Hi, I'd like us to build a miniature linear positioning stage: a small table that slides along one line, for people who place fibres, apertures and tiny samples under a microscope. What they have now is too bulky to go under a short objective, or it drifts once it's switched off. I expect about 400 a year. They watch the image while they move, so no position readout is needed. With the table centred it may be 25 mm long, 18 mm wide and 8 mm high, and weigh 8 g without its lead, because one stage often rides on another.

It needs at least 8 mm of travel. It should carry 15 N downward or sideways, or a tilting moment of 0.3 N m, push 2.5 N either way, and hold 4 N with the power off. With a light load I want steps under 1 µm and at least 1 mm/s. It has to run from our bench controller, which has one programmable output per axis, 0 to 48 V and 1 A peak, on a thin two-conductor coax lead with a W.FL plug. It lives in ordinary lab air and gets wiped down with isopropanol.

Customers' plates are tapped M1 on a 19 x 12 mm rectangle, and their fixtures take M1 screws on a 12 mm square, going in 1.5 mm at most. Two stages should also screw together crosswise as an XY pair. Keep the direct cost under €350. We're a normal instrument shop with CNC mills, lathes, grinders and an assembly bench, and suppliers for sheet metal, castings, mouldings, wire erosion, technical ceramics, heat treatment, plating, circuit boards and catalogue parts.

# The design

**What the small envelope has to carry**

The hard cases are 15 N on a table at the end of its travel, a 0.3 N m tilt, and holding position with no power. I allow 10 mm of travel and set the table 1.5 mm thick, the full depth a user's screw may enter.

**Sub-micrometre steps from one two-wire output**

1. **Drive: piezo stick-slip.** A stepper needs two phases, and we have one output. A DC motor with a 0.25 mm pitch screw must stop within 1/250 turn for 1 µm, which needs gearing and an encoder. A voice coil holds nothing unpowered. A piezo stack that pushes a rod slowly and snaps it back, with the table gripping the rod by friction, needs two wires and holds when off.

2. **Stack: bought, 2 x 2 x 4 mm, 270 nF.** It gives 5 µm at 50 V, so 4.8 µm at 48 V. The fast edge takes 270 nF x 48 V / 1 A = 13 µs. At lower voltage a 0.5 µm step at 3 kHz would give 1.5 mm/s. The stack stays in the base, so the lead moves only when the stage rides on another.

**Guide and drive under one low table**

3. **Side by side.** Stacked, two 1.5 mm plates, a 4 mm guide and a 4 mm drive bore make 11 mm, against 8 allowed. A rail on each side of the drive takes 2 x 7 + 4 = 18 mm, the whole width before any clearance. One rail beside the drive gives a 15 mm body, 7 mm high.

4. **Rolling guide.** Simple parallel leaf springs 15 mm long and 0.1 mm thick, bent 4 mm, would see 3 x 200,000 x 0.1 x 4 / 15² = 1,070 MPa before carrying any load. I use a slider in a channel rail, both hardened 440C, with two rows of six 1 mm balls.
   - With 15 N at the table's centre at the worst end of travel, the hardest-loaded ball takes 1.25 N direct, 2.5 N from roll and 3.25 N from pitch. That is 7 N vertical, or 9.9 N through the 45 degree contact.
   - A 0.3 N m pitch gives 300 x 3.5 / 68.6 = 15.3 N, or 21.6 N through the contact.
   - I estimate 3.3 GPa on the tracks at 0.4 N m, against denting at 4.2 GPa.
   - A 0.3 N m roll pries the table off the slider's edge, 1.8 mm from the screws: 83 N on each M1.6, or 66 MPa.

5. **Cage that can't creep far.** It moves half as far as the table. One pin in the rail and one in the slider run in its 6.1 mm window with 0.15 mm of play each way, so no ball leaves a track.

**Gripping the rod without bending it**

6. **Alumina rod and pads.** The fast edge accelerates the rod at about 4 x 4.8 µm / (13 µs)² = 110,000 m/s². Rod, bush and seat weigh 0.2 g, so they need 23 N, plus 7 N of friction. A steel rod would add about 12 N and exceed the preload below.

7. **Clamp closed on itself.** A C-spring presses each pad with 18 N, so the pads slip at 2 x 18 x 0.2 = 7 N. The force loads neither guide nor stack. The pads hang on 0.15 mm leaves, 3.4 mm wide: soft across the travel, stiff along it. Lips on the holder keep the spring from walking off.

8. **Stack to be kept pressed.** A U-spring puts 35 N on it. The 30 N of decision 6, plus 7 N for half the stack's own 0.13 g, make 37 N at its root. The fast edge must therefore be slowed to 15 µs, which brings this to about 30 N; ringing is still to be measured. The rod is a loose strut in a cone, so side forces go into the seat's cradle and the end post.

**Two plates that weigh little and need no moulds**

9. **Milled 6061, anodised.** The two plates are 980 mm³: 2.6 g in aluminium, 7.7 g in steel, which nearly uses up the 8 g. Every €4,000 of tooling would add €10 to each stage in the first year, so I mill instead of casting. Housing, cradle and post are one piece with the base, and their bores are reamed in line.

**Making**

- Base, carriage: milled, tapped, anodised. Inside corners are round.
- Rail, slider: threads and pin holes cut soft, then hardened, ground and wire-cut. The tracks are open along their length.
- Cage: phosphor bronze, drilled solid, then wire-cut.
- End plug, rod seat, cage pins (303) and bush (phosphor bronze): turned.
- Pad holder, clamp spring, preload spring: 420 steel, hardened, then wire-cut in the free shape. No press tools.
- Rod: extruded alumina, fired, ground and lapped. Pads: pressed, fired, ground and lapped.
- Terminal board: etched FR4.
- Bought: stack, balls, M1.6 x 3 countersunk screws, W.FL connectors, lead.

**Assembly**

1. Slide the seat through the housing into its cradle. Bond the stack in the plug, put slow epoxy on its tip to join it to the seat, and slide both in, leads up through the slot. A quarter turn lays the leads toward the board.
2. Bond the terminal board with its socket, solder the leads, plug in the cable.
3. Put cage and greased balls round the slider, run the rail over them, bond both cage pins.
4. Screw the rail down from below, against the base's spine.
5. Bond the pad holder into the carriage and the pads to the holder. Push on the clamp spring, lower the carriage and screw it to the slider.
6. Bond the bush to the rod, then push the rod through the post and between the pads into the seat.
7. Run the carriage toward the housing and drop on the preload spring. Load the plug with 35 N, wick in the plug's epoxy and the seat's silicone, and cure under load. This takes up the pieces' length errors.

**Verdict on each target**

- Size: met, 22.1 x 15.5 x 7 mm with the table centred, terminal board included.
- Mass: met, about 6 g (2.6 aluminium, 2.2 rail and slider, 1.2 the rest).
- Travel: met, 10 mm between hard stops.
- 15 N, or 0.3 N m: met by calculation, at the worst end of travel.
- Push 2.5 N: to be tested. I estimate a stall at 4.3 N, or 3 N if friction is only 0.14.
- Hold 4 N unpowered: to be tested. 7 N expected, 5 N at a friction of 0.14. Each move must end at 0 V, or the table shifts by up to 4.8 µm at switch-off.
- Steps under 1 µm, 1 mm/s: to be tested. 0.5 µm and 1.5 mm/s expected.
- Controller: met, 48 V, 1 A, two conductors, W.FL.
- 19 x 12 mounting: met. The carriage's edge runs 3.5 mm clear of the axes of each pair of screws.
- Top threads: met, 14 M1 including the 12 mm square.
- XY pair: met by calculation, with three M1 x 3 screws through the upper base into the lower table. Even at full travel the upper carriage's edge stands over their axes, so a driver reaches them through three 2.1 mm holes in that carriage, with it 1.5, 2.5 and 3.5 mm off centre. The upper stage stays whole. Screw heads may be 2 mm wide and 0.7 mm high, here and in the 19 x 12 holes, as the carriage's lug passes 0.8 mm above the base plate. Rail and lead cover two corners of the 12 mm square, so two of the screws sit side by side at one end. A 0.3 N m tilt then puts up to 300 / 13.1 = 23 N on the third, or 50 MPa.
- Lab air and wiping: met for the outside, mostly anodised or stainless; the terminal board is FR4 with plated connectors. The stage is open, so dust and isopropanol can reach rod and tracks; push and hold must be tested after both.
- €350: not costed; every piece has to be priced at 400 a year before release. Milling without moulds, wire-cut springs, catalogue parts and no encoder serve it.

Trade-offs I accept: there is no limit switch, and the pads slip at the stops. The cable has no clamp on the stage, so a tug can unplug it unless it is tied down on the bench. The preload bows a loose base by an estimated 0.015 mm, so it must be screwed to a flat surface. A failed stack comes back to us.

design.py (build123d, millimetres) builds the pieces and their assembly, and ends with product, the parts list, where each made piece names the folder of its shop programs. Its other words: bodies: what moves as one, the first standing still; joins: how the copies of a body hold; joints: a tree, each at 0 in the pose drawn; after: joints that move first; holds_by: the pair that keeps a setting, or hand, or load; stops: copies that meet at the end of a range; couples: gears, screws, belts and cables; cables: drawn only; order: each copy with the way it comes from, and how far; show: about six seconds of the product at work; stands: false if it is held, hung or bolted down; mounted: what a wall, door or bench holds; carries: the load of its use; yearly: how many are made in a year; spec: the ratings, loads, sizes and flows of such a product; turn: leaves its place by turning; aside: pushed off its place meanwhile; harnesses: wires and cables with their ends, holds and runs, cut to length.

FILE: design.py
"""Miniature linear stage: a piezo stick-slip drive beside a caged ball guide. Travel is along X."""
from math import degrees, sqrt

from build123d import *


LENGTH, WIDTH, HEIGHT = 22, 15, 7
PLATE, CORNER_R, BLEND_R, INSIDE_R = 1.5, 1, 0.2, 1.1
END, SIDE, CEILING = LENGTH / 2, WIDTH / 2, HEIGHT - PLATE
TRAVEL = 10
GAP = 0.3  # between base and carriage

# Mating faces: M1 x 0.25 (ISO 261) round a 12 mm square, and M1 clearance holes (ISO 273)
M1, M1_PITCH, GRID, INNER_X, CORNER_X = 1, 0.25, 6, 3.5, 9.5
MOUNT_D, MOUNT_MOUTH, MOUTH_ANGLE = 1.2, 1.5, 118
MOUNT_HOLES = [(x, y) for x in (-CORNER_X, CORNER_X) for y in (-GRID, GRID)]
STACKING_HOLES = [(-GRID, GRID), (-GRID, INNER_X), (GRID, -GRID)]  # onto a crosswise stage, clear of rail and cable
DRIVER_HOLES, DRIVER_D = [(-CORNER_X, GRID), (-7.5, INNER_X), (INNER_X, -GRID)], 2.1  # through the table, to reach those screws
FOOT_THREADS = [(x, y) for x in (0, INNER_X) for y in (-GRID, GRID)]  # for a bracket, from below
ROW_X = (-CORNER_X, -GRID, -INNER_X, 0, INNER_X, GRID, CORNER_X)
LOAD_HOLES = [(x, y) for y in (-GRID, GRID) for x in ROW_X if (x, y) not in DRIVER_HOLES] + [(GRID, 0), (-GRID, 0)]

# Ball guide: the channel rail ends short of the mounting screws, and the slider passes over them.
GUIDE_X, GUIDE_Y, GUIDE_L = 1.75, 4, 13.3
BALL_D, BALL_PITCH, BALLS_A_ROW, BALL_Y, BALL_Z = 1, 1.4, 6, 2, 4.5
BALL_X = [(k - (BALLS_A_ROW - 1) / 2) * BALL_PITCH for k in range(BALLS_A_ROW)]
BALL_PLACES = [(x, y) for y in (-BALL_Y, BALL_Y) for x in BALL_X]
RACE_R, RACE_MOUTH = 0.54, 1.3
RACE_SHIFT = (RACE_R - BALL_D / 2) / sqrt(2)  # of a flank's centre from the ball's, for contact at 45 degrees
RAIL_W, RAIL_TOP, CHANNEL_W, CHANNEL_FLOOR = 7, 5.2, 4.4, 3.25
SLIDER_W, SLIDER_FOOT, SLIDER_CHAMFER = 3.6, 3.75, 0.1
CAGE_L, CAGE_T, CAGE_R, CAGE_FOOT, CAGE_TOP, CAGE_POCKET_D = 9, 0.25, 0.15, 3.4, 4.9, 1.05
PIN_D, PIN_L, PIN_HOLE_D, PIN_Y, PIN_PLAY = 0.8, 2.1, 0.85, 0.5, 0.3
PIN_HEAD_D, PIN_HEAD_H, PIN_SINK_D, PIN_SINK = 1.2, 0.4, 1.3, 0.45
CAGE_WINDOW = (TRAVEL / 2 + PIN_D + PIN_PLAY, 2 * PIN_Y + PIN_D + PIN_PLAY, PIN_D / 2)

# Countersunk cross-recessed screws, ISO 7046 M1.6 x 3
SCREW_D, SCREW_PITCH, SCREW_L, HEAD_D, HEAD_RIM = 1.6, 0.35, 3, 3, 0.3
CROSS_L, CROSS_W, CROSS_DEPTH = 1.8, 0.4, 0.9
SCREW_X, SCREW_HOLE_D, SINK_D, SINK_DEPTH = (-1, 7), 1.8, 3.1, 0.15
SINK_RIM = SINK_DEPTH + HEAD_RIM - (SINK_D - HEAD_D) / 2
HEAD_H = HEAD_RIM + (HEAD_D - SCREW_D) / 2
TOP_SCREWS = [(x, GUIDE_Y) for x in SCREW_X]
SLIDER_THREADS = [(x - GUIDE_X, 0) for x in SCREW_X]
RAIL_THREADS = [(-4, 0), (4, 0)]
FOOT_SCREWS = [(GUIDE_X + x, GUIDE_Y) for x, _ in RAIL_THREADS]

# Drive: the plug's pocket centres the stack, and the cradle centres the seat and takes the forces across the rod.
# The rod is a loose strut from the seat's cone to the preload spring, and pulls out through the post
DRIVE_Y, DRIVE_Z = -2.5, 2.7
PLUG_D, PLUG_HEAD, PLUG_CHAMFER, PLUG_PROUD, RECESS_D = 4.6, 0.45, 0.1, 0.1, 4.7
PLUG_L, PLUG_FLOOR, BORE_D, RECESS_DEPTH, GLUE = 3.5, 0.9, 4, 0.5, 0.04
STACK_W, STACK_L, CUP_D, PILOT_D, PILOT_DEPTH = 2, 4, 3.2, 2.9, 0.3
CRADLE_D, SEAT_L, CONE_D = 3, 1.1, 1.5
ROD_D, ROD_L, ROD_NOSE, ROD_HOLE_D, ROD_CHAMFER = 1.5, 15.5, 0.65, 1.55, 0.1
BUSH_D, BUSH_PLAY, BUSH_L, BUSH_SOCKET, DOME_R = 2.5, 0.04, 1.5, 0.8, 2
PLUG_X = -END - PLUG_PROUD
STACK_X = PLUG_X + PLUG_FLOOR
SEAT_X = STACK_X + STACK_L
ROD_X = SEAT_X + SEAT_L - CONE_D / 2 + ROD_D / sqrt(2) - ROD_NOSE
BUSH_X = ROD_X + ROD_L - BUSH_SOCKET

# Preload spring, in its free shape: spread 0.14 over post and bush, it keeps 35 N on the stack.
# Friction and the rod's inertia take off 30 N at most
POST_X, POST_T = 9.1, 1.25
CLIP_W, CLIP_T, CLIP_R, CLIP_FOOT, CLIP_TOP, CLIP_PRELOAD = 3.6, 0.4, 0.45, 1.8, 5.3, 0.14
KEYHOLE_D, THROAT_W = 1.8, 1.6
CLIP_GAP = BUSH_X + BUSH_L - DOME_R + sqrt(DOME_R ** 2 - KEYHOLE_D ** 2 / 4) - POST_X - CLIP_PRELOAD

# Friction clamp: flat pads hang on two leaves, stiff along the travel and soft across it, and slip up or down on the rod.
# The spring stands in its free shape; spread 0.09 a side it presses each pad with 18 N, which holds 7 N at a
# friction of 0.2. Widths count from the rod's axis
CLAMP_X, CLAMP_L = 1.8, 3.4
PAD_H, PAD_T, PAD_LEAD, PAD_LEAD_L = 1.2, 0.35, 0.15, 0.3
LEAF_T, LEAF_TOP, HOLDER_TOP, ROOT_R, JAW_BACK, GROOVE_R, GROOVE_DEPTH = 0.15, 5.1, 6.2, 0.15, 1.4, 0.3, 0.06
SPRING_W, SPRING_T, SPRING_R, SPRING_FOOT, SPRING_PRELOAD, NOSE_H, NOSE_R = 3, 0.25, 1, 0.95, 0.09, 0.35, 0.25
LIP_BACK, LIP_PLAY, UNDERCUT_L = 1.7, 0.04, 0.4
PAD_BACK = ROD_D / 2 + PAD_T
LEAF_BACK = PAD_BACK + LEAF_T
GROOVES = [(side * (JAW_BACK - GROOVE_DEPTH + GROOVE_R), DRIVE_Z) for side in (-1, 1)]

# Carriage: the dog stops at the post one way and at the step of the spine the other
TOP_CHAMFER = 0.4
SKIRT_L, SKIRT_T, SKIRT_FOOT = 19.8, 0.8, 3.8
LUG_T, LUG_Y, LUG_FOOT = 0.8, (-5.8, -4.6), 2.3
DOG_Y, STEP_X = (-0.5, 0.3), -4
POCKET_R, RELIEF_D, RELIEF_INSET = 0.55, 1, 0.3
RIB_X, RIB_Y, RIB_FOOT, RIB_R = (8.4, 9.8), -5.3, 2.8, 0.6

# Base: the spine is the rail's reference edge, stiffens the plate against the preload, and screens the guide
FOOT_CHAMFER, HOUSING_CHAMFER = 0.3, 0.15
HOUSING_BACK, HOUSING_Y, HOUSING_TOP = -7.5, (-6.5, 1.3), CEILING - GAP
NOSE_Y = -5.7
PORT_W, PORT_FLOOR = 2, 4
WALL_X, WALL_TOP = (-1.5, 4.8), SKIRT_FOOT - GAP
CRADLE_X, CRADLE_W, POST_TOP = (-5.85, -5.1), 4, 4.6
SPINE_END, SPINE_Y, SPINE_R = 7, (-0.3, GUIDE_Y - RAIL_W / 2), 0.8
TROUGH_END, TROUGH_W, TROUGH_FLOOR = 8.6, 4, 0.8

# Terminal board and W.FL micro coaxial pair for 0.81 mm cable
BOARD_X, BOARD_W, BOARD_L, BOARD_T, OVERHANG = -3.25, 3.3, 3.7, 0.6, 0.5
BOARD_Y = -SIDE - OVERHANG + BOARD_L / 2
LEDGE_X, LEDGE_FLOOR = (CRADLE_X[1], WALL_X[0]), PLATE - BOARD_T
SOCKET_Y, SOCKET_W, SOCKET_BASE, SOCKET_D, SOCKET_H = -6.9, 1.7, 0.25, 1.4, 0.85
WIRE_PAD_L, WIRE_Y, VIA_Y, LEAD_X = 0.7, -5.15, -5.9, -6.9
TAB_X, TAB_W, TAB_L, TAB_T = 0.9, 0.5, 1.2, 0.15
SHELL_D, SHELL_H, SHELL_GRIP, CAP_L, CAP_W, CAP_T = 1.7, 0.9, 0.02, 2.1, 1.1, 0.15
EAR_L, EAR_W, EAR_H = 0.7, 1.5, 0.6
FERRULE_D, FERRULE_END, FERRULE_Z, CABLE_D = 1, 1.9, 0.5, 0.81
COAX_Z = PLATE + SOCKET_BASE
CABLE_EXIT = (-12.2, -7.7, 2)  # the cable goes on for 200 to an MMCX jack, and is tied down on the bench

ON_FLOOR = (Align.CENTER, Align.CENTER, Align.MIN)


def patch(xs, ys, radius=BLEND_R):
    """A rectangle from xs[0] to xs[1] and ys[0] to ys[1], with round corners."""
    with BuildSketch(mode=Mode.PRIVATE) as plan:
        with Locations((xs[0], ys[0])):
            Rectangle(xs[1] - xs[0], ys[1] - ys[0], align=Align.MIN)
        if radius:
            fillet(plan.vertices(), radius)
    return plan.sketch


def about(middle, size):
    return middle - size / 2, middle + size / 2


def mirrored(half):
    """Both halves of a symmetric outline of corners (y, z, radius)."""
    return half + [(-y, z, r) for y, z, r in reversed(half)]


def profile(corners):
    with BuildSketch(mode=Mode.PRIVATE) as section:
        Polygon(*[(y, z) for y, z, _ in corners], align=None)
        for y, z, radius in corners:
            if radius:
                fillet(section.vertices().sort_by_distance((y, z, 0))[0], radius)
    return section.sketch


def stirrup(gap, tips, back, wall, radius):
    """A U of even wall, with its tips and its back at these heights."""
    inner, floor = gap / 2, back + (wall if tips > back else -wall)
    return mirrored([(inner + wall, back, radius + wall), (inner + wall, tips, 0), (inner, tips, 0), (inner, floor, radius)])


def holder_corners():
    low, high = about(DRIVE_Z, PAD_H)
    return mirrored([(PAD_BACK, LEAF_TOP, ROOT_R), (PAD_BACK, low, 0),
                     (LIP_BACK, low, 0), (LIP_BACK, DRIVE_Z, 0), (JAW_BACK, DRIVE_Z, ROOT_R),
                     (JAW_BACK, high - ROOT_R, 0), (LEAF_BACK, high, ROOT_R), (LEAF_BACK, HOLDER_TOP, 0)])


def notch_corners(side):
    """The plan of a jaw's notch for the clamp spring; its corners are undercut to clear the spring's nose."""
    lip = (SPRING_W + LIP_PLAY) / 2
    return mirrored([(lip, side * (LIP_BACK + 2 * ROOT_R), ROOT_R), (lip, side * (JAW_BACK - ROOT_R), ROOT_R),
                     (lip - UNDERCUT_L, side * JAW_BACK, 0)])


def clamp_spring_corners():
    apex = JAW_BACK - GROOVE_DEPTH - SPRING_PRELOAD - (sqrt(2) - 1) * NOSE_R
    inner, outer = apex + NOSE_H, apex + NOSE_H + SPRING_T
    low, high = about(DRIVE_Z, 2 * NOSE_H)
    return mirrored([(outer, SPRING_FOOT, SPRING_R + SPRING_T), (outer, high, 0), (inner, high, 0),
                     (apex, DRIVE_Z, NOSE_R), (inner, low, ROOT_R), (inner, SPRING_FOOT + SPRING_T, SPRING_R)])


def housing_plan():
    with BuildSketch(mode=Mode.PRIVATE) as plan:
        add(patch((-END, HOUSING_BACK), HOUSING_Y, 0))
        # room for the mounting screw's head
        SlotCenterPoint((-CORNER_X, -SIDE), (-CORNER_X, -GRID), 2 * INSIDE_R, mode=Mode.SUBTRACT)
        add(patch((-END, -CORNER_X), (-SIDE, NOSE_Y), 0), mode=Mode.SUBTRACT)
        corners = [v for v in plan.vertices() if round(v.Y, 3) in (NOSE_Y, *HOUSING_Y)]
        fillet(corners, BLEND_R)
    return plan.sketch


def frame_plan(end):
    """Housing, cradle, and the spine as far as end."""
    (front, back), (near, far), side = CRADLE_X, SPINE_Y, DRIVE_Y - CRADLE_W / 2
    with BuildSketch(mode=Mode.PRIVATE) as plan:
        add(housing_plan())
        add(profile([(-CORNER_X, near, 0), (front, near, SPINE_R), (front, side, BLEND_R), (back, side, BLEND_R),
                     (back, near, SPINE_R), (end, near, BLEND_R), (end, far, BLEND_R), (front, far, SPINE_R),
                     (HOUSING_BACK, HOUSING_Y[1], BLEND_R), (-CORNER_X, HOUSING_Y[1], 0)]))
        fillet(plan.vertices().sort_by_distance((HOUSING_BACK, near, 0))[0], SPINE_R)
    return plan.sketch


def rib_plan():
    """The rib that backs the carriage's lug, clear of the corner thread."""
    with BuildSketch(mode=Mode.PRIVATE) as plan:
        Polygon((END - LUG_T, LUG_Y[0]), (END, LUG_Y[0]), (END, LUG_Y[1]), (RIB_X[0], LUG_Y[1]), (RIB_X[0], RIB_Y),
                (RIB_X[1], RIB_Y), align=None)
        hollow = (RIB_X[1], RIB_Y, 0)
        fillet(plan.vertices().sort_by_distance(hollow)[1:], BLEND_R)
        fillet(plan.vertices().sort_by_distance(hollow)[0], RIB_R)
    return plan.sketch


OUTLINE = patch((-END, END), (-SIDE, SIDE), CORNER_R)
HOUSING, RIB = housing_plan(), rib_plan()
CRADLE, SPINE = frame_plan(STEP_X), frame_plan(SPINE_END)
WALL = patch(WALL_X, (-SIDE, SKIRT_T - SIDE))
POST = patch((POST_X, POST_X + POST_T), (DRIVE_Y - CLIP_W / 2, HOUSING_Y[1]))
TROUGH = patch((CRADLE_X[1], TROUGH_END), about(DRIVE_Y, TROUGH_W), SPINE_R)
LEDGE = patch(LEDGE_X, (-SIDE - 2 * INSIDE_R, DRIVE_Y), INSIDE_R)
SKIRT = patch(about(0, SKIRT_L), (-SIDE, SKIRT_T - SIDE))
LUG = patch((END - LUG_T, END), LUG_Y)
DOG = patch((STEP_X + TRAVEL / 2, POST_X - TRAVEL / 2), DOG_Y)
POCKET_L, POCKET_W = CLAMP_L + GLUE, 2 * LEAF_BACK + GLUE
POCKET = patch(about(CLAMP_X, POCKET_L), about(DRIVE_Y, POCKET_W), POCKET_R)
RELIEFS = [(x, y) for x in about(CLAMP_X, POCKET_L - 2 * RELIEF_INSET) for y in about(DRIVE_Y, POCKET_W - 2 * RELIEF_INSET)]
CAGE_SECTION = stirrup(2 * BALL_Y - CAGE_T, CAGE_TOP, CAGE_FOOT, CAGE_T, CAGE_R)
CLIP_SECTION = stirrup(CLIP_GAP, CLIP_FOOT, CLIP_TOP, CLIP_T, CLIP_R)


def screw_seat():
    """The sunk countersink of a guide screw, from a face at z = 0 down through the plate."""
    with BuildPart(mode=Mode.PRIVATE) as seat:
        with BuildSketch(Plane.XZ):
            Polygon((0, 0), (0, -PLATE), (SCREW_HOLE_D / 2, -PLATE),
                    (SCREW_HOLE_D / 2, -SINK_RIM - (SINK_D - SCREW_HOLE_D) / 2),
                    (SINK_D / 2, -SINK_RIM), (SINK_D / 2, 0), align=None)
        revolve(axis=Axis.Z)
    return seat.part


def make_base():
    with BuildPart() as base:
        extrude(OUTLINE, PLATE)
        chamfer(base.edges().group_by(Axis.Z)[0], FOOT_CHAMFER)
        for plan, top in ((HOUSING, HOUSING_TOP), (CRADLE, POST_TOP), (POST, POST_TOP), (SPINE, WALL_TOP), (WALL, WALL_TOP)):
            with BuildSketch(Plane.XY.offset(PLATE)):
                add(plan)
            extrude(amount=top - PLATE)
        *_, posts, housing = base.faces().filter_by(Axis.Z).group_by(Axis.Z)
        chamfer(housing.edges() + posts.sort_by(Axis.X)[-1].edges(), HOUSING_CHAMFER)
        for plan, floor in ((TROUGH, TROUGH_FLOOR), (LEDGE, LEDGE_FLOOR)):
            with BuildSketch(Plane.XY.offset(floor)):
                add(plan)
            extrude(amount=PLATE - floor, mode=Mode.SUBTRACT)
        # the bores for plug, seat and bush, in line
        with Locations(Plane((-END, DRIVE_Y, DRIVE_Z), z_dir=(-1, 0, 0))):
            CounterBoreHole(BORE_D / 2, RECESS_D / 2, RECESS_DEPTH, END + HOUSING_BACK + SPINE_R)
            Hole(CRADLE_D / 2, END)
            Hole(BUSH_D / 2)
        # the port passes the stack's leads, and takes the plug's glue
        with Locations((-END, DRIVE_Y, PORT_FLOOR)):
            Box(2 * (END + HOUSING_BACK), PORT_W, HEIGHT, align=ON_FLOOR, mode=Mode.SUBTRACT)
        with Locations(Plane.XY.offset(PLATE)):
            with Locations(MOUNT_HOLES + STACKING_HOLES):
                CounterSinkHole(MOUNT_D / 2, MOUNT_MOUTH / 2, counter_sink_angle=MOUTH_ANGLE)
            with Locations(FOOT_THREADS):
                Hole(M1 / 2)
        with Locations(FOOT_SCREWS):
            add(screw_seat(), rotation=(180, 0, 0), mode=Mode.SUBTRACT)
    return base.part


def make_carriage():
    with BuildPart() as carriage:
        with BuildSketch(Plane.XY.offset(CEILING)):
            add(OUTLINE)
        extrude(amount=PLATE)
        chamfer(carriage.edges().group_by(Axis.Z)[-1], TOP_CHAMFER)
        for plan, foot in ((SKIRT, SKIRT_FOOT), (RIB, RIB_FOOT), (LUG, LUG_FOOT), (DOG, SKIRT_FOOT)):
            with BuildSketch(Plane.XY.offset(foot)):
                add(plan)
            extrude(amount=CEILING - foot)
        with BuildSketch(Plane.XY.offset(CEILING)):  # for the pad holder
            add(POCKET)
            with Locations(RELIEFS):
                Circle(RELIEF_D / 2)
        extrude(amount=HOLDER_TOP - CEILING, mode=Mode.SUBTRACT)
        with Locations(Plane.XY.offset(HEIGHT)):
            CounterSinkHole(MOUNT_D / 2, MOUNT_MOUTH / 2, counter_sink_angle=MOUTH_ANGLE)
            with Locations(DRIVER_HOLES):
                Hole(DRIVER_D / 2)
            with Locations(LOAD_HOLES):
                Hole(M1 / 2)
            with Locations(TOP_SCREWS):
                add(screw_seat(), mode=Mode.SUBTRACT)
    return carriage.part


def raceways():
    """The section of both gothic ball tracks."""
    with BuildSketch(mode=Mode.PRIVATE) as arch:
        Circle(BALL_D)
        for centre in GridLocations(2 * RACE_SHIFT, 2 * RACE_SHIFT, 2, 2).locations:
            with Locations(centre):
                Circle(RACE_R, mode=Mode.INTERSECT)
    return [Pos(y, BALL_Z) * arch.sketch for y in (-BALL_Y, BALL_Y)]


def make_rail():
    with BuildPart() as rail:
        with BuildSketch(Plane.YZ):
            add(patch(about(0, RAIL_W), (PLATE, RAIL_TOP), 0))
            add(patch(about(0, CHANNEL_W), (CHANNEL_FLOOR, HEIGHT)), mode=Mode.SUBTRACT)
            add(raceways(), mode=Mode.SUBTRACT)
        extrude(amount=GUIDE_L / 2, both=True)
        # the balls run in through these mouths
        with Locations([Plane((-GUIDE_L / 2, y, BALL_Z), z_dir=(1, 0, 0)) for y in (-BALL_Y, BALL_Y)]):
            Cone(RACE_MOUTH / 2, 0, RACE_MOUTH / 2, align=ON_FLOOR, mode=Mode.SUBTRACT)
        with Locations(RAIL_THREADS):
            Hole(SCREW_D / 2)
        with Locations(Location((0, -PIN_Y, PLATE), (180, 0, 0))):
            CounterBoreHole(PIN_HOLE_D / 2, PIN_SINK_D / 2, PIN_SINK)
    return rail.part


def make_slider():
    with BuildPart() as slider:
        with BuildSketch(Plane.YZ) as section:
            add(patch(about(0, SLIDER_W), (SLIDER_FOOT, CEILING), 0))
            chamfer(section.vertices().group_by(Axis.Y)[0], SLIDER_CHAMFER)
            add(raceways(), mode=Mode.SUBTRACT)
        extrude(amount=GUIDE_L / 2, both=True)
        with Locations(SLIDER_THREADS):
            Hole(SCREW_D / 2)
        with Locations((0, PIN_Y, CEILING)):
            CounterBoreHole(PIN_HOLE_D / 2, PIN_SINK_D / 2, PIN_SINK)
    return slider.part


def make_cage():
    with BuildPart() as cage:
        with BuildSketch(Plane.YZ):
            add(profile(CAGE_SECTION))
        extrude(amount=CAGE_L / 2, both=True)
        # a pin of the rail and one of the slider run in this window, so that no ball can creep off either track
        with BuildSketch():
            RectangleRounded(*CAGE_WINDOW)
        extrude(amount=CAGE_TOP, mode=Mode.SUBTRACT)
        with Locations(Plane.XZ), Locations([(x, BALL_Z) for x in BALL_X]):
            Hole(CAGE_POCKET_D / 2)
    return cage.part


def make_cage_pin():
    """The head's shoulder is at z = 0."""
    with BuildPart() as pin:
        with Locations((0, 0, -PIN_HEAD_H)):
            Cylinder(PIN_HEAD_D / 2, PIN_HEAD_H, align=ON_FLOOR)
            Cylinder(PIN_D / 2, PIN_L, align=ON_FLOOR)
    return pin.part


def make_end_plug():
    with BuildPart() as plug:
        Cylinder(PLUG_D / 2, PLUG_HEAD, align=ON_FLOOR)
        Cylinder((BORE_D - GLUE) / 2, PLUG_L, align=ON_FLOOR)
        rims = plug.edges().filter_by(GeomType.CIRCLE).sort_by(Axis.Z)
        chamfer([rims[0], rims[-1]], PLUG_CHAMFER)
        with Locations((0, 0, PLUG_L)):  # the pilot takes the corners of the stack's dead end layer
            CounterBoreHole(PILOT_D / 2, CUP_D / 2, PLUG_L - PLUG_FLOOR - PILOT_DEPTH, PLUG_L - PLUG_FLOOR)
    return plug.part


def make_rod_seat():
    with BuildPart() as seat:
        Cylinder((CRADLE_D - GLUE) / 2, SEAT_L, align=ON_FLOOR)
        with Locations((0, 0, SEAT_L - CONE_D / 2)):
            Cone(0, CONE_D / 2, CONE_D / 2, align=ON_FLOOR, mode=Mode.SUBTRACT)
    return seat.part


def make_friction_rod():
    with BuildPart() as rod:
        with Locations((0, 0, ROD_NOSE)):
            Sphere(ROD_D / 2)
            Cylinder(ROD_D / 2, ROD_L - ROD_NOSE, align=ON_FLOOR)
        split(bisect_by=Plane.XY)
        chamfer(rod.edges().sort_by(Axis.Z)[-1], ROD_CHAMFER)
    return rod.part


def make_rod_bush():
    """Caps the rod and slides in the post; its dome leads the preload spring on, and sits in the keyhole."""
    with BuildPart() as bush:
        Cylinder((BUSH_D - BUSH_PLAY) / 2, BUSH_L, align=ON_FLOOR)
        with Locations((0, 0, BUSH_L - DOME_R)):
            Sphere(DOME_R, mode=Mode.INTERSECT)
        Cylinder(ROD_HOLE_D / 2, BUSH_SOCKET, align=ON_FLOOR, mode=Mode.SUBTRACT)
    return bush.part


def make_preload_spring():
    """The rod lies along Y."""
    with BuildPart() as spring:
        with BuildSketch(Plane.YZ):
            add(profile(CLIP_SECTION))
        extrude(amount=CLIP_W / 2, both=True)
        with BuildSketch(Plane.XZ):
            add(patch(about(0, THROAT_W), (0, DRIVE_Z), 0))
            with Locations((0, DRIVE_Z)):
                Circle(KEYHOLE_D / 2)
        extrude(amount=CLIP_GAP, both=True, mode=Mode.SUBTRACT)
    return spring.part


def make_friction_pad():
    """The rod runs along X on the top face, and a bevel at each end leads it in."""
    with BuildPart() as pad:
        Box(CLAMP_L, PAD_H, PAD_T, align=ON_FLOOR)
        top = pad.faces().sort_by(Axis.Z)[-1]
        chamfer(top.edges().filter_by(Axis.Y), PAD_LEAD_L, PAD_LEAD, reference=top)
    return pad.part


def make_pad_holder():
    with BuildPart() as holder:
        with BuildSketch(Plane.YZ):
            add(profile(holder_corners()))
            with Locations(GROOVES):
                Circle(GROOVE_R, mode=Mode.SUBTRACT)
        extrude(amount=CLAMP_L / 2, both=True)
        # the notches leave a lip at each end of the jaws, so that the drive's jolts can't walk the clamp spring off
        with BuildSketch():
            add([profile(notch_corners(side)) for side in (-1, 1)])
        extrude(amount=HOLDER_TOP, mode=Mode.SUBTRACT)
    return holder.part


def make_clamp_spring():
    """Passes under the rod; its round noses ride over the holder's jaws into their grooves."""
    with BuildPart() as spring:
        with BuildSketch(Plane.YZ):
            add(profile(clamp_spring_corners()))
        extrude(amount=SPRING_W / 2, both=True)
    return spring.part


def make_terminal_board():
    with BuildPart() as board:
        Box(BOARD_W, BOARD_L, BOARD_T, align=ON_FLOOR)
    return board.part


def make_piezo_stack():
    with BuildPart() as stack:
        Box(STACK_W, STACK_W, STACK_L, align=ON_FLOOR)
    return stack.part


def make_ball():
    with BuildPart() as ball:
        Sphere(BALL_D / 2)
    return ball.part


def make_screw():
    """The head's top is at z = 0."""
    with BuildPart() as screw:
        with BuildSketch(Plane.XZ):
            Polygon((0, 0), (0, -SCREW_L), (SCREW_D / 2, -SCREW_L), (SCREW_D / 2, -HEAD_H),
                    (HEAD_D / 2, -HEAD_RIM), (HEAD_D / 2, 0), align=None)
        revolve(axis=Axis.Z)
        with BuildSketch(Plane.XZ, Plane.YZ):
            Polygon((-CROSS_L / 2, 0), (-CROSS_W, -CROSS_DEPTH), (CROSS_W, -CROSS_DEPTH), (CROSS_L / 2, 0), align=None)
        extrude(amount=CROSS_W / 2, both=True, mode=Mode.SUBTRACT)
    return screw.part


def make_coax_socket():
    with BuildPart() as socket:
        Box(SOCKET_W, SOCKET_W, SOCKET_BASE, align=ON_FLOOR)
        Cylinder(SOCKET_D / 2, SOCKET_H, align=ON_FLOOR)
        with GridLocations(2 * TAB_X, 0, 2, 1):
            Box(TAB_W, TAB_L, TAB_T, align=ON_FLOOR)
    return socket.part


def make_coax_plug():
    with BuildPart() as plug:
        with BuildSketch(Plane.YZ.offset(CAP_L / 2)):
            add(patch(about(0, EAR_W), (SHELL_H + CAP_T - EAR_H, SHELL_H + CAP_T)))
        extrude(amount=-EAR_L)
        Cylinder(SHELL_D / 2, SHELL_H, align=ON_FLOOR)
        with Locations((0, 0, SHELL_H)):
            Box(CAP_L, CAP_W, CAP_T, align=ON_FLOOR)
        with BuildSketch(Plane.YZ):
            with Locations((0, FERRULE_Z)):
                Circle(FERRULE_D / 2)
        extrude(amount=-FERRULE_END)
        Cylinder((SOCKET_D - SHELL_GRIP) / 2, SOCKET_H - SOCKET_BASE, align=ON_FLOOR, mode=Mode.SUBTRACT)
    return plug.part


def on_drive_axis(x):
    return Location((x, DRIVE_Y, DRIVE_Z), (0, 90, 0))


if __name__ == "__main__":
    guide = Location((GUIDE_X, GUIDE_Y, 0))
    clamp = Location((CLAMP_X, DRIVE_Y, 0))
    ball, pin, screw, pad = make_ball(), make_cage_pin(), make_screw(), make_friction_pad()
    assembly = Compound(children=[
        Location() * make_base(),  # Base-1
        Location() * make_carriage(),  # Carriage-1
        guide * make_rail(),  # Rail-1
        guide * make_slider(),  # Slider-1
        guide * make_cage(),  # Cage-1
        guide * Location((0, -PIN_Y, PLATE + PIN_SINK)) * pin,  # Cage pin-1
        guide * Location((0, PIN_Y, CEILING - PIN_SINK), (180, 0, 0)) * pin,  # Cage pin-2
        *[guide * Location((x, y, BALL_Z)) * ball for x, y in BALL_PLACES],  # Ball
        *[Location((x, y, SINK_DEPTH), (180, 0, 0)) * screw for x, y in FOOT_SCREWS],  # Screw
        *[Location((x, y, HEIGHT - SINK_DEPTH), (0, 0, 45)) * screw for x, y in TOP_SCREWS],  # Screw
        on_drive_axis(PLUG_X) * make_end_plug(),  # End plug-1
        on_drive_axis(STACK_X) * make_piezo_stack(),  # Piezo stack-1
        on_drive_axis(SEAT_X) * make_rod_seat(),  # Rod seat-1
        on_drive_axis(ROD_X) * make_friction_rod(),  # Friction rod-1
        on_drive_axis(BUSH_X) * make_rod_bush(),  # Rod bush-1
        Location((POST_X + (CLIP_GAP + CLIP_PRELOAD) / 2, DRIVE_Y, 0), (0, 0, 90)) * make_preload_spring(),  # Preload spring-1
        clamp * make_pad_holder(),  # Pad holder-1
        *[clamp * Location((0, 0, DRIVE_Z), (turn, 0, 0)) * Pos(Z=-PAD_BACK) * pad for turn in (-90, 90)],  # Friction pad
        clamp * make_clamp_spring(),  # Clamp spring-1
        Location((BOARD_X, BOARD_Y, LEDGE_FLOOR)) * make_terminal_board(),  # Terminal board-1
        Location((BOARD_X, SOCKET_Y, PLATE)) * make_coax_socket(),  # Coax socket-1
        Location((BOARD_X, SOCKET_Y, COAX_Z)) * make_coax_plug(),  # Coax plug-1
    ])

BALLS = [f"Ball-{k + 1}" for k in range(2 * BALLS_A_ROW)]
MOVING = ["Carriage-1", "Slider-1", "Screw-3", "Screw-4", "Cage pin-2",
          "Pad holder-1", "Clamp spring-1", "Friction pad-1", "Friction pad-2"]
ROLLING = {"drive": "travel", "friction": True, "planet": True}
SPRINGY = {"material": "stainless steel 420", "finish": "stainless steel", "flexible": True}
product = {
    "name": "Miniature piezo linear stage",
    "yearly": 400,
    "pieces": {
        "Base": {"folder": "base", "material": "aluminium 6061-T6", "finish": "black anodised"},
        "Carriage": {"folder": "carriage", "material": "aluminium 6061-T6", "finish": "black anodised"},
        "Rail": {"folder": "rail", "material": "stainless steel 440C", "finish": "stainless steel"},
        "Slider": {"folder": "slider", "material": "stainless steel 440C", "finish": "stainless steel"},
        "Cage": {"folder": "cage", "material": "phosphor bronze", "finish": "bronze"},
        "Cage pin": {"folder": "cage_pin", "material": "stainless steel 303", "finish": "stainless steel"},
        "End plug": {"folder": "end_plug", "material": "stainless steel 303", "finish": "blackened steel"},
        "Rod seat": {"folder": "rod_seat", "material": "stainless steel 303", "finish": "stainless steel"},
        "Friction rod": {"folder": "friction_rod", "material": "ceramic Al2O3", "finish": "white ceramic"},
        "Rod bush": {"folder": "rod_bush", "material": "phosphor bronze", "finish": "bronze"},
        "Preload spring": {"folder": "preload_spring", **SPRINGY},
        "Friction pad": {"folder": "friction_pad", "material": "ceramic Al2O3", "finish": "white ceramic"},
        "Pad holder": {"folder": "pad_holder", **SPRINGY},
        "Clamp spring": {"folder": "clamp_spring", **SPRINGY},
        "Terminal board": {"folder": "terminal_board", "material": "FR4", "finish": "#d6c79a plastic"},
        "Ball": {"bought": "BALL 1", "material": "stainless steel 440C"},  # picked by gauge to preload the guide
        "Screw": {"bought": "countersunk cross-recessed screw ISO 7046 M1.6x3 A2", "material": "stainless steel 304",
                  "finish": "stainless steel",
                  "threads": [{"male": True, "d": SCREW_D, "pitch": SCREW_PITCH,
                               "from": [0, 0, -HEAD_H], "to": [0, 0, -SCREW_L]}]},
        "Piezo stack": {"bought": "multilayer piezo actuator 2 x 2 x 4 with leads, 5 um at 50 V, 270 nF",
                        "material": "ceramic PZT", "finish": "#2f6fa8 paint", "grams": 0.13},
        "Coax socket": {"bought": "W.FL micro coaxial socket, surface mount", "material": "phosphor bronze",
                        "finish": "nickel", "grams": 0.01},
        "Coax plug": {"bought": "W.FL right-angle micro coaxial plug", "material": "phosphor bronze",
                      "finish": "gold", "grams": 0.02},
    },
    "bodies": {
        "base": ["Base-1"],
        "carriage": MOVING,
        "cage": ["Cage-1"],
        **{name.lower(): [name] for name in BALLS},
    },
    "joins": [
        ["End plug-1", "Base-1", "glue"],
        ["Piezo stack-1", "End plug-1", "glue"],
        ["Rod seat-1", "Piezo stack-1", "glue"],
        # a film of low-outgassing silicone: 0.2 N/um along the stroke, over 30 N/um across it
        ["Rod seat-1", "Base-1", "glue"],
        ["Rod bush-1", "Friction rod-1", "glue"],
        ["Preload spring-1", "Rod bush-1", "clamp"],
        ["Pad holder-1", "Carriage-1", "glue"],
        *[[f"Friction pad-{k}", "Pad holder-1", "glue"] for k in (1, 2)],
        ["Clamp spring-1", "Pad holder-1", "clamp"],
        ["Cage pin-1", "Rail-1", "glue"],  # a dab on each head, which base and carriage then cover
        ["Cage pin-2", "Slider-1", "glue"],
        *[[f"Screw-{k}", "Rail-1", "glue"] for k in (1, 2)],  # thread locker
        *[[f"Screw-{k}", "Slider-1", "glue"] for k in (3, 4)],  # thread locker
        ["Terminal board-1", "Base-1", "glue"],
        ["Coax socket-1", "Terminal board-1", "solder"],
        ["Coax plug-1", "Coax socket-1", "press"],  # the plug's slit shell snaps on and pulls off
    ],
    "joints": [
        {"name": "travel", "type": "slide", "on": "base", "moves": "carriage", "at": [GUIDE_X, GUIDE_Y, BALL_Z],
         "axis": [1, 0, 0], "range": about(0, TRAVEL), "holds_by": ["Friction pad-1", "Friction rod-1"]},
        {"name": "cage", "type": "slide", "on": "base", "moves": "cage", "at": [GUIDE_X, GUIDE_Y, BALL_Z],
         "axis": [1, 0, 0], "range": about(0, TRAVEL / 2)},
        *[{"name": name.lower(), "type": "hinge", "on": "cage", "moves": name.lower(),
           "at": [GUIDE_X + x, GUIDE_Y + y, BALL_Z], "axis": [0, 0, y / BALL_Y]}
          for name, (x, y) in zip(BALLS, BALL_PLACES)],
    ],
    "couples": [
        {"follows": "cage", "ratio": 0.5, "between": ["Ball-1", "Slider-1"], **ROLLING},
        *[{"follows": name.lower(), "ratio": degrees(sqrt(2) / BALL_D), "between": [name, "Rail-1"], **ROLLING}
          for name in BALLS],
    ],
    "stops": [{"joint": "travel", "at": end, "between": ["Carriage-1", "Base-1"]} for end in about(0, TRAVEL)],
    "harnesses": [
        # the stack's two leads are soldered to opposite faces, and come together at this one
        {"name": "Piezo leads", "after": "@terminal",
         "ends": {"stack": {"on": "Piezo stack-1", "by": "lead", "at": [LEAD_X, DRIVE_Y - STACK_W / 2, DRIVE_Z],
                            "out": [0, -1, 0], "row": [0, 0, -1], "pitch": 0.9},
                  "board": {"board": "Terminal board-1", "ref": "J2", "out": [-2, 0, 1]}},
         "runs": [["stack", 3.4, "board"]],
         "wires": [["DRIVE", "stack.1", "board.1", "AWG36 white PTFE", 0.15],
                   ["GND", "stack.2", "board.2", "AWG36 black PTFE", 0.15]]},
        {"name": "Drive cable", "after": "Coax plug-1",
         "ends": {"plug": {"on": "Coax socket-1", "drawn": "Coax plug-1", "by": "U.FL",
                           "at": [BOARD_X - FERRULE_END, SOCKET_Y, COAX_Z + FERRULE_Z], "out": [-1, 0, 0]},
                  "controller": {"by": "open", "at": CABLE_EXIT, "out": [1, 0, 0]}},
         "runs": [["plug", 7.1, [-CORNER_X, -SIDE, CABLE_EXIT[2]], "controller"]],
         "cables": [{"kind": "black coax", "d": CABLE_D, "from": "plug", "to": "controller", "amps": 0.15}]},
    ],
    "order": [
        {"put": ["Base-1"]},
        {"put": ["Rod seat-1"], "from": [-1, 0, 0], "travel": 8},
        {"group": "drive", "steps": [
            {"put": ["End plug-1"]},
            {"put": ["Piezo stack-1"], "from": [1, 0, 0], "travel": 4}]},
        # the leads stand up through the port, and a quarter turn then lays them toward the board
        {"put": ["@drive"], "from": [-1, 0, 0], "travel": 7,
         "turn": {"at": [PLUG_X, DRIVE_Y, DRIVE_Z], "axis": [1, 0, 0], "angle": -90}},
        {"group": "terminal", "steps": [
            {"put": ["Terminal board-1"]},
            {"put": ["Coax socket-1"], "from": [0, 0, 1], "travel": 3}]},
        {"put": ["@terminal"], "from": [0, 0, 1], "travel": 6},
        {"put": ["Coax plug-1"], "from": [0, 0, 1], "travel": 6},
        {"group": "guide", "steps": [  # grease keeps the balls in their pockets until the rail is on
            {"put": ["Slider-1"]},
            {"put": ["Cage-1"], "from": [0, 0, -1], "travel": 4},
            {"put": BALLS[:BALLS_A_ROW], "from": [0, -1, 0], "travel": 3},
            {"put": BALLS[BALLS_A_ROW:], "from": [0, 1, 0], "travel": 3},
            {"put": ["Rail-1"], "from": [1, 0, 0], "travel": 15},
            {"put": ["Cage pin-1"], "from": [0, 0, -1], "travel": 3},
            {"put": ["Cage pin-2"], "from": [0, 0, 1], "travel": 3}]},
        {"put": ["@guide"], "from": [0, 0, 1], "travel": 6},
        {"put": ["Screw-1", "Screw-2"], "from": [0, 0, -1], "travel": 5},
        {"group": "table", "steps": [
            {"put": ["Carriage-1"]},
            {"put": ["Pad holder-1"], "from": [0, 0, -1], "travel": 5},
            {"put": ["Friction pad-1", "Friction pad-2"], "from": [0, 0, -1], "travel": 3},
            {"put": ["Clamp spring-1"], "from": [0, 0, -1], "travel": 3}]},
        {"put": ["@table"], "from": [0, 0, 1], "travel": 6},
        {"put": ["Screw-3", "Screw-4"], "from": [0, 0, 1], "travel": 5},
        {"group": "rod", "steps": [
            {"put": ["Friction rod-1"]},
            {"put": ["Rod bush-1"], "from": [1, 0, 0], "travel": 3}]},
        {"put": ["@rod"], "from": [1, 0, 0], "travel": 18},
        # The spring drops on slack. A 35 N weight on the plug then spreads it, whatever the pieces' lengths,
        # and stays while the plug's epoxy and the seat's silicone are wicked in and cure
        {"put": ["Preload spring-1"], "from": [0, 0, 1], "travel": 5,
         "aside": {name: [-TRAVEL / (2 if name in MOVING else 4), 0, 0] for name in [*MOVING, "Cage-1", *BALLS]}},
    ],
    "show": [{"move": {"travel": TRAVEL / 2}, "seconds": 1.5, "steady": True},
             {"move": {"travel": -TRAVEL / 2}, "seconds": 3, "steady": True},
             {"move": {"travel": 0}, "seconds": 1.5, "steady": True}],
    "stands": False,
    "mounted": ["Base-1"],
    "carries": [{"on": ["Carriage-1"], "newtons": 20}],
    "spec": {
        "size": [END - PLUG_X, WIDTH + OVERHANG, HEIGHT], "grams": 6, "volts": 48, "watts": 0.4, "range_c": [10, 40],
        # the user's screws go no deeper than the plates' 1.5
        "mates": [["Carriage-1", "M1x0.25"], ["Carriage-1", "holes 12"], ["Base-1", "M1x0.25"], ["Base-1", "holes 12"]],
        # the guide bears either force, or a moment of 0.4 N m
        "loads": [{"on": "Carriage-1", "newtons": 20, "way": way, "at": [0, 0, HEIGHT]} for way in ([0, 0, -1], [0, 1, 0])]
        + [{"joint": "travel", "newtons": 3}],
        # The motor is the stack: a sawtooth moves the rod out slowly and back fast, and the pads slip on the fast edge.
        # At 48 V the stroke is 4.8 um, the edge takes 13 us at 1 A, and the carriage stalls above the rated force.
        # Light loads take 0.5 um steps at a lower voltage: 1.5 mm/s at 3 kHz. The rod's own stroke has no joint
        "work": [{"drive": "travel", "by": "motor", "out": "travel", "travel": TRAVEL, "newtons": 3, "rated": 3.8}],
    },
}
